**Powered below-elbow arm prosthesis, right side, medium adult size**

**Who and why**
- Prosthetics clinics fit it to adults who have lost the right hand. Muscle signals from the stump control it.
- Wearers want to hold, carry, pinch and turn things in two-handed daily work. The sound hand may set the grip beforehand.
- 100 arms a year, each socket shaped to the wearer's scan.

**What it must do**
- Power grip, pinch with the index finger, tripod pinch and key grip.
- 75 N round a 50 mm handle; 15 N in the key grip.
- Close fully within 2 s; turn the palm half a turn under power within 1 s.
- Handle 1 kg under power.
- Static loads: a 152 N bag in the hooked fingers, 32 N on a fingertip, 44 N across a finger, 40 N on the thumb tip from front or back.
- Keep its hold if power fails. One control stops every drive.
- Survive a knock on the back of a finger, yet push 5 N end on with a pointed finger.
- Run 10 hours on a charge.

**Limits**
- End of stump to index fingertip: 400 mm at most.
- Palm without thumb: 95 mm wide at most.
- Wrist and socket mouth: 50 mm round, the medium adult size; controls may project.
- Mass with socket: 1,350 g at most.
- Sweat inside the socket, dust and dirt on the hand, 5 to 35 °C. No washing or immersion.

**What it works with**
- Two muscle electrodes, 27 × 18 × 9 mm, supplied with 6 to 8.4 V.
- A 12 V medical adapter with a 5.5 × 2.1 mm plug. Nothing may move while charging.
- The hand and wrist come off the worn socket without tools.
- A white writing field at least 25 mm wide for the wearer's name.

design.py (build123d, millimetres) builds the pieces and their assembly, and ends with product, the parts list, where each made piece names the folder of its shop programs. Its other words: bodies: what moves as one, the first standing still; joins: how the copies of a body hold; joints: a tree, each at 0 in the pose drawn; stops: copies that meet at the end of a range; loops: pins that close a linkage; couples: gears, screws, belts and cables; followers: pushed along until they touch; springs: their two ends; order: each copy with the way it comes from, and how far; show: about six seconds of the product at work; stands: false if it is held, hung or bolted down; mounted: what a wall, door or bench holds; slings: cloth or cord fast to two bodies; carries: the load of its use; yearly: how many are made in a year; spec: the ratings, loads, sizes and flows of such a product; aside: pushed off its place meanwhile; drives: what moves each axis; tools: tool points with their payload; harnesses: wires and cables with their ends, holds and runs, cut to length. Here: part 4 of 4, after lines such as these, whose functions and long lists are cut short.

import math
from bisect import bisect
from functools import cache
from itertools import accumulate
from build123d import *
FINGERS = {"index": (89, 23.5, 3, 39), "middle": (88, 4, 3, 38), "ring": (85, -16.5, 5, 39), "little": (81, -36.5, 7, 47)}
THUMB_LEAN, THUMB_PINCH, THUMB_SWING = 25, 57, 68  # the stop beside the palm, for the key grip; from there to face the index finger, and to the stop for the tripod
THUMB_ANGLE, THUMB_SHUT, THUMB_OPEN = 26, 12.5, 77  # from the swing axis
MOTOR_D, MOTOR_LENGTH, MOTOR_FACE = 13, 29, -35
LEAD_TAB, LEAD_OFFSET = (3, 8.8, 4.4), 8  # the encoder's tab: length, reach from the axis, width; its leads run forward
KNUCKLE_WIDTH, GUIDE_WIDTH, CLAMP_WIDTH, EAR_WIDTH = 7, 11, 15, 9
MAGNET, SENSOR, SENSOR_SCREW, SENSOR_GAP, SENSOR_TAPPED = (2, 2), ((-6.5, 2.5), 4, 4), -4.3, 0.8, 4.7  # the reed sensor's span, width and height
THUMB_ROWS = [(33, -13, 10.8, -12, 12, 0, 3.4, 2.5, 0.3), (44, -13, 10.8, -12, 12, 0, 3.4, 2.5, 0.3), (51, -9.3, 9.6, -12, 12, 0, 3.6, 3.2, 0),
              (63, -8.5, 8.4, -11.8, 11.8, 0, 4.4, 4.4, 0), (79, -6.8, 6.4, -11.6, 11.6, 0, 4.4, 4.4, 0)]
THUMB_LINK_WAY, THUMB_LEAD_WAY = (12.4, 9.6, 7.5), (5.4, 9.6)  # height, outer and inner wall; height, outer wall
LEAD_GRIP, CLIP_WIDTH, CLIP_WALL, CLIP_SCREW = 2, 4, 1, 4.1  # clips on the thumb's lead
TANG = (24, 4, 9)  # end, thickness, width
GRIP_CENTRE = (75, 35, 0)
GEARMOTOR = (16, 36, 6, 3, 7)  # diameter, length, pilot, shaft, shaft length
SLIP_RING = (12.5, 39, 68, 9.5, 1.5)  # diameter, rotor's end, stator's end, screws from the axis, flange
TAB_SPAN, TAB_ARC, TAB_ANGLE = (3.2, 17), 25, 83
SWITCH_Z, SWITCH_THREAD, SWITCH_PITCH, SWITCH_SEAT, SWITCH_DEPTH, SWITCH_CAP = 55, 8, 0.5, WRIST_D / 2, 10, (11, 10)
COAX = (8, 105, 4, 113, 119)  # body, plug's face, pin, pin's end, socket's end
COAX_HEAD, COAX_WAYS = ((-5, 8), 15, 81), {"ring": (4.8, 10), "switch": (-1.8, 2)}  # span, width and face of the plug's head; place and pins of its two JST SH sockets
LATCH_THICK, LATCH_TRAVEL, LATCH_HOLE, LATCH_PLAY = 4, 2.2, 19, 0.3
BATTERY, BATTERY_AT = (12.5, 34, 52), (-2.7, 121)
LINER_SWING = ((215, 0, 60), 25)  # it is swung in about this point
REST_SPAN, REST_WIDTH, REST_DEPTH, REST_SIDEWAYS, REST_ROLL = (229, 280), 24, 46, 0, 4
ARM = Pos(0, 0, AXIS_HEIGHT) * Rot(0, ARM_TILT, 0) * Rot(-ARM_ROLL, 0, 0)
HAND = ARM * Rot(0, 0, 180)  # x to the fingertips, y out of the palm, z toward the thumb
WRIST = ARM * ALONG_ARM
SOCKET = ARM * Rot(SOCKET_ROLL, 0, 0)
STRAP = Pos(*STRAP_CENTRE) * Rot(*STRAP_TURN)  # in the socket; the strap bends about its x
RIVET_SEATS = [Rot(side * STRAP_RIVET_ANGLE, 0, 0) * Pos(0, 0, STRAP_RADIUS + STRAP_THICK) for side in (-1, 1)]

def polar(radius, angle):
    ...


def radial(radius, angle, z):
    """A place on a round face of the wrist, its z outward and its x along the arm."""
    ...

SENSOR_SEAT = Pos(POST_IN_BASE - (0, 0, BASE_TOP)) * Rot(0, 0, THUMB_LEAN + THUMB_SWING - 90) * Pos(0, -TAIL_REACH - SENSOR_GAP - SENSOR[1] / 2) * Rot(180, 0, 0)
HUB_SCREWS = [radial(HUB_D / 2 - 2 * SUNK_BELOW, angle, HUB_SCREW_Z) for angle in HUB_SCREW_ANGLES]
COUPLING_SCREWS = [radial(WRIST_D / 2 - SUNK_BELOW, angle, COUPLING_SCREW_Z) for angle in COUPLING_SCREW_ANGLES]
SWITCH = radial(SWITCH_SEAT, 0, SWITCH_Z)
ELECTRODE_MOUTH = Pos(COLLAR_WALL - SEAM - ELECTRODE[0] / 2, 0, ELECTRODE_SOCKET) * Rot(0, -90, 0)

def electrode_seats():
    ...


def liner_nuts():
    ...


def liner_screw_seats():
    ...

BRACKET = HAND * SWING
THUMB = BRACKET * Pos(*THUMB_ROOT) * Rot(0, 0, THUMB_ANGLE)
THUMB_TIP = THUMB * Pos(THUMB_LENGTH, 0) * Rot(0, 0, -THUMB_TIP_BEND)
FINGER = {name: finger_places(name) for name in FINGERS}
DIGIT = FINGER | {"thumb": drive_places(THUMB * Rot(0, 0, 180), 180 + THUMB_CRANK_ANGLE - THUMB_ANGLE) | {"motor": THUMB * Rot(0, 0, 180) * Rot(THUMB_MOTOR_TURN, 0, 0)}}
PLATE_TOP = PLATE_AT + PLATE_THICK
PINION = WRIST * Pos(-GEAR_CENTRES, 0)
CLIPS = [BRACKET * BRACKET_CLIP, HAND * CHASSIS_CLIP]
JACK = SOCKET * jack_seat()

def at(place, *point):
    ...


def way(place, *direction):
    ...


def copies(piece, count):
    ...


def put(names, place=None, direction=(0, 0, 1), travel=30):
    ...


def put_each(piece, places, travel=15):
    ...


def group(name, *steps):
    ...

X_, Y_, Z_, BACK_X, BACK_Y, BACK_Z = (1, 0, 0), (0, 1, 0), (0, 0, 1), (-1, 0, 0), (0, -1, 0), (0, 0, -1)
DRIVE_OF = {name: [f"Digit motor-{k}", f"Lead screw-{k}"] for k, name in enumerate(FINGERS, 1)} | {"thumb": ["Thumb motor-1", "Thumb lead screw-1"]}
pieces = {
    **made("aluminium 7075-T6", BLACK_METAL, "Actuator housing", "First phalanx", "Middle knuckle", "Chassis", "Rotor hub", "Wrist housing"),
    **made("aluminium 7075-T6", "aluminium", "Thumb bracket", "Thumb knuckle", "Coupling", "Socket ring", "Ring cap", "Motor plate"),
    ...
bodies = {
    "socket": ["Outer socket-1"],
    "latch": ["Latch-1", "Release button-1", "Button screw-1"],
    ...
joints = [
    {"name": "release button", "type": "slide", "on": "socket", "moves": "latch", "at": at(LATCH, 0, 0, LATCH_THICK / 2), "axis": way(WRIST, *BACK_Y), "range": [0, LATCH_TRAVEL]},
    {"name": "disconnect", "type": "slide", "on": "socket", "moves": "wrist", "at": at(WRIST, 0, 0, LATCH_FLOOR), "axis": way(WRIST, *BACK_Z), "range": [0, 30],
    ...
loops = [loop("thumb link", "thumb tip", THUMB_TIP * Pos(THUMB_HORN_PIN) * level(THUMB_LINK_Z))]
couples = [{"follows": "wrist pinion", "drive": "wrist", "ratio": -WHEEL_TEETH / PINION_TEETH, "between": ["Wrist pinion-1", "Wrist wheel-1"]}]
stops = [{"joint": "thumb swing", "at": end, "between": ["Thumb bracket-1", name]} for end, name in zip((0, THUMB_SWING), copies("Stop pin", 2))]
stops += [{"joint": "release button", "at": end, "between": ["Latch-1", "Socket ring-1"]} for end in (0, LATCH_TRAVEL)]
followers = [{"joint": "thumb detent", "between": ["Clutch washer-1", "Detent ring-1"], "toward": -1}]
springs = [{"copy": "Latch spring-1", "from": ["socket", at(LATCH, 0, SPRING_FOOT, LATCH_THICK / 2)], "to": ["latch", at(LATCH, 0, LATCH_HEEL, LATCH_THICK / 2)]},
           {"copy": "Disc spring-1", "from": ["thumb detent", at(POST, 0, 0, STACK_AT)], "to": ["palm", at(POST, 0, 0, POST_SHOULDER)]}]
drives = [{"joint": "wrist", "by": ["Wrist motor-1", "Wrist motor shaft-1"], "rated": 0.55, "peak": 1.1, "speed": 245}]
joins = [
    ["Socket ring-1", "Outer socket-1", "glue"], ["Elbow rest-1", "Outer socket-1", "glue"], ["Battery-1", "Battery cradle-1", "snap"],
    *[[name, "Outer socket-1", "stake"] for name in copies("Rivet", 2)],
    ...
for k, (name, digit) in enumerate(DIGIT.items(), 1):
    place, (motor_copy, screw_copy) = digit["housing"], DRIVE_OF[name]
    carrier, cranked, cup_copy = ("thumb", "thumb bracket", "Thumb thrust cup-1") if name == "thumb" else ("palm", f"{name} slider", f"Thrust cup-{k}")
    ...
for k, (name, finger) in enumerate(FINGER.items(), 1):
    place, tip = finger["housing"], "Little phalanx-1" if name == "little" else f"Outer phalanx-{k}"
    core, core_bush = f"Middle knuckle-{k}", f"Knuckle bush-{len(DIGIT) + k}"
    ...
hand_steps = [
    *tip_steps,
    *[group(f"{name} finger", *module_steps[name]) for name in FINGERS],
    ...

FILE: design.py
wrist_steps = [
    group("pinion", put("Wrist pinion-1"), put("Pinion bush-1", WRIST, BACK_Z)),
    # The motor's screws are dropped into the plate before the pinion; their key passes its teeth.
    group("wrist drive", put("Motor plate-1"), put(copies("Motor screw", 2), WRIST, BACK_Z), put("@pinion", WRIST, X_, 50), put("Pinion pin-1", WRIST, BACK_Z),
          put(["Wrist motor-1", "Wrist motor shaft-1"], WRIST), put(["Slip ring-1", "Slip ring rotor-1"], WRIST, travel=50), put(copies("Slip ring screw", 2), WRIST, travel=50)),
    group("coupling", put("Coupling-1"), put("Drive pin-1", WRIST), put("Coaxial plug-1", WRIST, BACK_Z, 40)),
    group("wrist and hand", put("Wrist housing-1"), *[put([f"Bearing outer ring-{k}", f"Bearing inner ring-{k}"], WRIST, travel=70) for k in (1, 2)],
          put("Bore circlip-1", WRIST, travel=60), put("Rotor hub-1", WRIST, BACK_Z), put("Wrist wheel-1", WRIST, travel=60), put("Shaft circlip-1", WRIST, travel=60),
          put("@wrist drive", WRIST, travel=60), put(copies("Plate screw", 4), WRIST, travel=60), {"put": ["White band-1"], "in_place": "wound"}, put("Power switch-1", WRIST, X_),
          put("@coupling", WRIST), *put_each("Coupling screw", [WRIST * place for place in COUPLING_SCREWS]),
          put("@hand", WRIST, BACK_Z), *put_each("Hub screw", [WRIST * place for place in HUB_SCREWS]), put("White tab-1", WRIST * Rot(0, 0, TAB_ANGLE), X_),
          put("@back shell", HAND, BACK_Y), put(copies("Shell screw", 3), HAND, BACK_Y), {"put": ["Thumb boot-1"], "along": "Thumb shell-1"}),
]

socket_steps = [
    group("ring cap", put("Ring cap-1"), put("Stem seal-1", WRIST, BACK_Z)),
    group("socket ring", put("Socket ring-1"), put("Latch-1", WRIST), put("Latch spring-1", WRIST), put("@ring cap", WRIST), put([*copies("Cap screw", 4), "Coaxial socket-1"], WRIST),
          put("Battery cradle-1", WRIST), put(copies("Cradle screw", 2), WRIST, travel=80), put(copies("Cradle insert", 2), WRIST, X_), put("Power board-1", WRIST, X_),
          put(copies("Power board screw", 2), WRIST, X_), put("Battery-1", WRIST, travel=60)),
    group("inner socket", put("Inner socket-1"), *put_each("Socket nut", [SOCKET * place for place in liner_nuts()]),
          *put_each("Electrode collar", [SOCKET * place for place in electrode_seats()]),
          *[put(f"Electrode-{k}") | {"path": [way(SOCKET * place, 0, 0, -15), way(SOCKET, 80, 0, 80)]} for k, place in enumerate(electrode_seats(), 1)]),
    put("Outer socket-1"), put("Strap-1", SOCKET * STRAP), *put_each("Rivet", [SOCKET * STRAP * place for place in RIVET_SEATS]),
    put("Elbow rest-1", ARM * Rot(REST_ROLL, 0, 0), BACK_Z), put("Charging jack-1", JACK), put("Jack nut-1", JACK, BACK_Z, 15), put("@socket ring", WRIST, BACK_Z, 100),
    put("Release button-1", WRIST, Y_), put("Button screw-1", WRIST, Y_),
    put("@inner socket", SOCKET, (1, 0, 1), 60) | {"turn": {"at": at(SOCKET, *LINER_SWING[0]), "axis": way(SOCKET, *BACK_Y), "angle": LINER_SWING[1]}},
    *put_each("Socket screw", [SOCKET * place for place in liner_screw_seats()]),
]

# ---- Wiring
# CHARGE 12 to 24 V, 0.5 A from a medical adapter at the jack. Behind a fuse and a blocking diode, the power board's charger feeds the pack with 0.5 A
#        to 8.4 V, while the pack's thermistor reads 0 to 40 C.
# PACK   7.4 V, 6 A at most: the battery's lead to the power board, its 3 A resettable fuse and its main transistor.
# ON     the power switch pulls it low through the coaxial connector, against 3.4 mA, and a buffer then turns that transistor on. A leak of 500 ohms
#        or more leaves it off. The switch is the stop: it cuts all drives. With the hand off, or on charge, everything is off.
# VM     behind the transistor: the coaxial connector, and four ways of the slip ring to the hand board, with four for GND. Three dual bridges there feed
#        the five digit motors by their own leads, limited to 1.33 A, and the wrist motor back through two ways, limited to 1 A. The controller keeps
#        the sum to 2.8 A: all digits close together, and tighten two at a time. It calls the pack empty at 6.6 V, measured while the digits close.
# +3V3   80 mA, and 100 more for a beep, from the hand board's step-down converter: the controller, its mode switch and beeper, and by the digits' leads
#        the five Hall encoders and the reed sensor that tells an opposed thumb.
# VE     VM filtered, 2 mA: both electrodes. Their signals cross the coaxial connector and the slip ring to the controller.
# No brakes: the lead screws and the wrist's gear motor lock themselves.
WRIST_NETS = ["VM"] * 4 + ["GND"] * 4 + ["FLEXOR", "EXTENSOR", "WRIST_M1", "WRIST_M2"]
WRIST_COLOURS = ["red"] * 4 + ["black"] * 4 + ["white", "yellow", "blue", "green"]
WRIST_AMPS = [0.7] * 8 + [0.001] * 2 + [0.5] * 2
COUPLING_NETS = ["ON", "EXTENSOR", "FLEXOR", "GND", "VM"]
COUPLING_WIRES = [("AWG28 PTFE orange", 0.004), ("AWG28 PTFE yellow", 0.001), ("AWG28 PTFE white", 0.001), ("AWG22 PTFE black", 2.8), ("AWG22 PTFE red", 2.8)]
DIGIT_WIRES = [("red", 0.7), ("blue", 0.7), ("orange", 0.01), ("black", 0.01), ("white", 0.001), ("yellow", 0.001)]
SENSOR_NETS = ["OPPOSED", "GND"]
CUP_SLEEVE_END = 10  # from the wrist's axis
# each finger's lead: its free length, and the points that it is led through
FINGER_LEADS = {"index": (39, (34, -15, 28), (50, -15, 28), (56, -18, 24)), "middle": (14,), "ring": (17,), "little": (21,)}


def digit_nets(name):
    return [net.replace("*", name.upper()) for net in ("*_M1", "*_M2", "+3V3", "GND", "*_A", "*_B")]


def end(on, by, place, point, out, row=None, **words):
    return {"on": on, "by": by, "at": at(place, *point), "out": way(place, *out), **({"row": way(place, *row)} if row else {}), **words}


def cups(on, place):
    """The coaxial socket's ring of solder cups; the lead's adhesive-lined shrink sleeve seals them against sweat."""
    return end(on, "solder", place, (0, 0, 0), Z_, pins={str(k + 1): at(place, *polar(1.9, 36 + 72 * k)) for k in range(len(COUPLING_NETS))})


def coaxial_way(name):
    x, pins = COAX_WAYS[name]
    return end("Coaxial plug-1", f"JST SH {pins}", WRIST, (x, 0, COAX_HEAD[2]), BACK_Z, Y_)


def plug(board, ref, **words):
    return {"board": f"{board} board-1", "ref": ref, **words}


def hold(place, point, along, **words):
    return {"at": at(place, *point), "along": way(place, *along), **words}


def led(place, length, *points):
    return [length, *(at(place, *point) for point in points)]


def digit_lead(name, after, run, holds, **words):
    k = list(DIGIT).index(name) + 1
    tab = end(DRIVE_OF[name][0], "lead", DIGIT[name]["motor"], (MOTOR_FACE - MOTOR_LENGTH + LEAD_TAB[0], -LEAD_OFFSET, 0), X_, Z_, pitch=0.72)
    return {"name": f"{name.capitalize()} lead", "after": after, "ends": {"motor": tab, "board": plug("Hand", f"J{k + 1}", keyed="by length", **words)}, "holds": holds,
            "runs": [["motor", *run, "board"]],
            "wires": [[net, f"motor.{n}", f"board.{n}", f"AWG30 flex {colour}", amps] for n, (net, (colour, amps)) in enumerate(zip(digit_nets(name), DIGIT_WIRES), 1)]}


def electrode_lead(k, net, ref, run):
    """Long enough to be plugged into its electrode while the inner socket is outside."""
    outlet = end(f"Electrode-{k}", "JST SH 3", SOCKET * electrode_seats()[k - 1] * ELECTRODE_MOUTH, (0, 0, 0), Z_, Y_, keyed="by side")
    return {"name": f"{net.capitalize()} lead", "after": "Battery-1", "ends": {"electrode": outlet, "board": plug("Power", ref, keyed="by side")},
            "runs": [{"via": ["board", *run, "electrode"], "cover": "twisted"}],
            "wires": [[name, f"electrode.{n}", f"board.{n}", f"AWG30 PTFE {colour}", 0.001] for n, (name, colour) in enumerate((("VE", "red"), ("GND", "black"), (net, "white")), 1)]}


thumb_lead = digit_lead(
    "thumb", "Link stud-1", [24, "shell", *led(BRACKET, 55, (17, 19, 10)), "bracket", *led(HAND, 45, (11, -4, 24), (14, -14, 21)), "chassis", 12],
    {"shell": hold(THUMB, (THUMB_ROWS[0][0] + CLIP_WIDTH, 0, (CLAMP_WIDTH / 2 + THUMB_LEAD_WAY[1]) / 2), BACK_X, by="Thumb shell-1"),
     "bracket": hold(CLIPS[0], (0, 0, LEAD_GRIP / 2), X_, by="Cable clip-1"), "chassis": hold(CLIPS[1], (0, 0, LEAD_GRIP / 2), BACK_X, by="Cable clip-2")},
    fitted_in_place=True)
thumb_lead["ends"]["sensor"] = end("Thumb sensor-1", "lead", WRIST * SENSOR_SEAT, (0, 0, SENSOR[2]), Z_, X_, pitch=1)
thumb_lead["runs"].append(["sensor", *led(HAND, 44, (15, -8, 20), (20, -19, 22), (28, -19, 24)), "board"])
thumb_lead["wires"] += [[net, f"sensor.{n}", f"board.{len(DIGIT_WIRES) + n}", "AWG30 flex grey", 0.001] for n, net in enumerate(SENSOR_NETS, 1)]
harnesses = [
    *[digit_lead(name, "Hand board screw-1", led(HAND, *run), {}) for name, run in FINGER_LEADS.items()],
    thumb_lead,
    {"name": "Slip ring to hand", "after": "Hub screw-3",
     "ends": {"rotor": end("Slip ring rotor-1", "lead", WRIST, (0, 0, SLIP_RING[1]), BACK_Z), "board": plug("Hand", "J1", fitted_in_place=True)},
     "runs": [["rotor", *led(HAND, 92, (4, 0, 0), (16, -6, -2), (20, -17, -3)), "board"]],
     "wires": [[net, f"rotor.{n}", f"board.{n}", f"AWG28 PTFE {colour}", amps] for n, (net, colour, amps) in enumerate(zip(WRIST_NETS, WRIST_COLOURS, WRIST_AMPS), 1)]},
    {"name": "Wrist", "after": "Slip ring screw-1",
     "ends": {"stator": end("Slip ring-1", "lead", WRIST, (0, 0, SLIP_RING[2]), Z_), "plug": coaxial_way("ring"),
              "motor": end("Wrist motor-1", "solder", PINION * radial(GEARMOTOR[0] / 2, 60, PLATE_TOP + GEARMOTOR[1] - 8), (0, 0, 0), Z_, X_, pitch=2)},
     "runs": [["stator", *led(WRIST, 78, (0, -6, 76), (1, -15, 69), (10, -14, 61), (14, -6, 66), (6, 0, 73)), "plug"], ["stator", *led(WRIST, 32, (0, 7, 77), (-3, 15, 77)), "motor"]],
     "wires": [[net, f"stator.{n}", f"motor.{net[-1]}" if net.startswith("WRIST") else f"plug.{n}", f"AWG28 PTFE {colour}", amps]
               for n, (net, colour, amps) in enumerate(zip(WRIST_NETS, WRIST_COLOURS, WRIST_AMPS), 1)]},
    {"name": "Switch lead", "after": "Power switch-1",
     "ends": {"switch": end("Power switch-1", "lead", WRIST * SWITCH, (0, 0, -SWITCH_DEPTH), BACK_Z, Y_, pitch=1), "plug": coaxial_way("switch")},
     "runs": [["switch", *led(WRIST, 82, (10, 7, 55), (2, 17, 56), (-6, 16, 63), (6, 16, 68), (-2, 6, 73)), "plug"]],
     "wires": [["ON", "switch.1", "plug.1", "AWG30 PTFE orange", 0.004], ["GND", "switch.2", "plug.2", "AWG30 PTFE black", 0.004]]},
    {"name": "Socket to wrist", "after": "Coaxial socket-1",
     "ends": {"socket": cups("Coaxial socket-1", WRIST * radial(COAX[0] / 2, 0, COAX[4] - 2)), "board": plug("Power", "J5", after="Power board screw-1", fitted_in_place=True)},
     "holds": {"sleeve": hold(WRIST, (CUP_SLEEVE_END, 0, COAX[4] - 2), X_)},
     "runs": [{"via": ["socket", 5, "sleeve"], "cover": "shrink"}, ["sleeve", 10, "board"]],
     "wires": [[net, f"board.{n}", f"socket.{n}", *wire] for n, (net, wire) in enumerate(zip(COUPLING_NETS, COUPLING_WIRES), 1)]},
    {"name": "Battery lead", "after": "Battery-1",
     "ends": {"pack": end("Battery-1", "lead", WRIST, (BATTERY_AT[0], BATTERY[1] / 2, BATTERY_AT[1] + BATTERY[2] - 3), Y_, X_, pitch=2), "board": plug("Power", "J1")},
     "runs": [["pack", *led(WRIST, 48, (2, 24, 175), (10, 15, 182)), "board"]],
     "wires": [["PACK", "pack.1", "board.1", "AWG22 silicone red", 2.8], ["NTC", "pack.2", "board.2", "AWG26 silicone white", 0.001],
               ["GND", "pack.3", "board.3", "AWG22 silicone black", 2.8]]},
    {"name": "Charging lead", "after": "Charging jack-1",
     "ends": {"jack": end("Charging jack-1", "solder", JACK, (0, 0, -13), BACK_Z, Y_, pitch=3), "board": plug("Power", "J2", after="@socket ring")},
     "runs": [{"via": ["jack", *led(WRIST, 70, (-14, -12, 175), (0, -14, 180), (13, -8, 175)), "board"], "cover": "twisted"}],
     "wires": [["CHARGE", "jack.1", "board.1", "AWG26 silicone red", 0.5], ["GND", "jack.2", "board.2", "AWG26 silicone black", 0.5]]},
    electrode_lead(1, "FLEXOR", "J3", led(WRIST, 170, (13, 17, 175), (5, 23, 165), (1, 22, 132), (-12, 20, 130), (-15, 19, 175))),
    electrode_lead(2, "EXTENSOR", "J4", led(WRIST, 170, (12, -18, 175), (-2, -26, 165), (-6, -25, 130), (6, -24, 128), (14, -24, 172))),
]


def grip(index, middle, ring_, little, thumb):
    """Joint values for knuckle angles from the open hand, and the thumb's angle from its swing axis."""
    return {name: angle - FINGERS[name][3] for name, angle in zip(FINGERS, (index, middle, ring_, little))} | {"thumb": THUMB_ANGLE - thumb}


product = {
    "name": "Myoelectric below-elbow prosthesis with a five-motor hand and wrist rotator",
    "yearly": 100,
    "pieces": pieces, "bodies": bodies, "joins": joins, "joints": joints, "loops": loops, "couples": couples, "drives": drives, "harnesses": harnesses,
    "stops": stops, "springs": springs, "followers": followers,
    "slings": [["Thumb boot-1", "palm", "thumb"]],  # a rubber gaiter that is fast to both, and folds and stretches between them but stops nothing
    "order": [*hand_steps, *wrist_steps, *socket_steps, put("@wrist and hand", WRIST, BACK_Z) | {"aside": {name: way(WRIST, 0, -LATCH_TRAVEL, 0) for name in bodies["latch"]}}],
    "tools": [{"on": "Palm pad-1", "at": at(HAND, *GRIP_CENTRE), "payload_kg": 1}],
    "carries": [{"on": copies("First phalanx", 4), "newtons": 152, "way": way(HAND, *X_)}],  # a bag in the hooked fingers of the hanging arm
    "show": [{"move": grip(0, 0, 0, 0, 55), "seconds": 0.8},
             {"move": {"thumb swing": THUMB_SWING, "wrist": 60}, "seconds": 0.7},
             {"move": grip(43.5, 42, 88, 88, 34), "seconds": 1.4},
             {"move": {"wrist": -60}, "seconds": 0.8},
             {"move": grip(20, 20, 50, 50, 40) | {"thumb swing": THUMB_PINCH}, "seconds": 0.6},
             {"move": grip(41.5, 20, 20, 20, 34), "seconds": 0.6},
             {"move": grip(10, 10, 20, 20, 40), "seconds": 0.6},
             {"move": {"thumb swing": 0, "wrist": 0}, "seconds": 0.7},
             {"move": grip(68, 80, 88, 88, 12.8), "seconds": 1.1},
             {"move": dict.fromkeys(DIGIT, 0), "seconds": 0.8}],
    "stands": False, "mounted": ["Inner socket-1"],  # worn on the stump, not bolted
    "spec": {"grams": 1310, "volts": 7.4, "run_hours": 10,  # the mass is an estimate: hand 500, wrist 370, socket 440
             "loads": [{"on": "Outer phalanx-1", "newtons": 32, "way": way(FINGER["index"]["pad"], *BACK_Z), "at": at(FINGER["index"]["pad"], 8, 0, 0)},
                       {"on": "Outer phalanx-2", "newtons": 44, "way": way(FINGER["middle"]["outer"], *BACK_Z), "at": at(FINGER["middle"]["pad"])},
                       {"on": "Thumb knuckle-1", "newtons": 40, "way": way(THUMB_TIP, *Y_), "at": at(THUMB_TIP, TANG[0], 0, 0)}]},
}
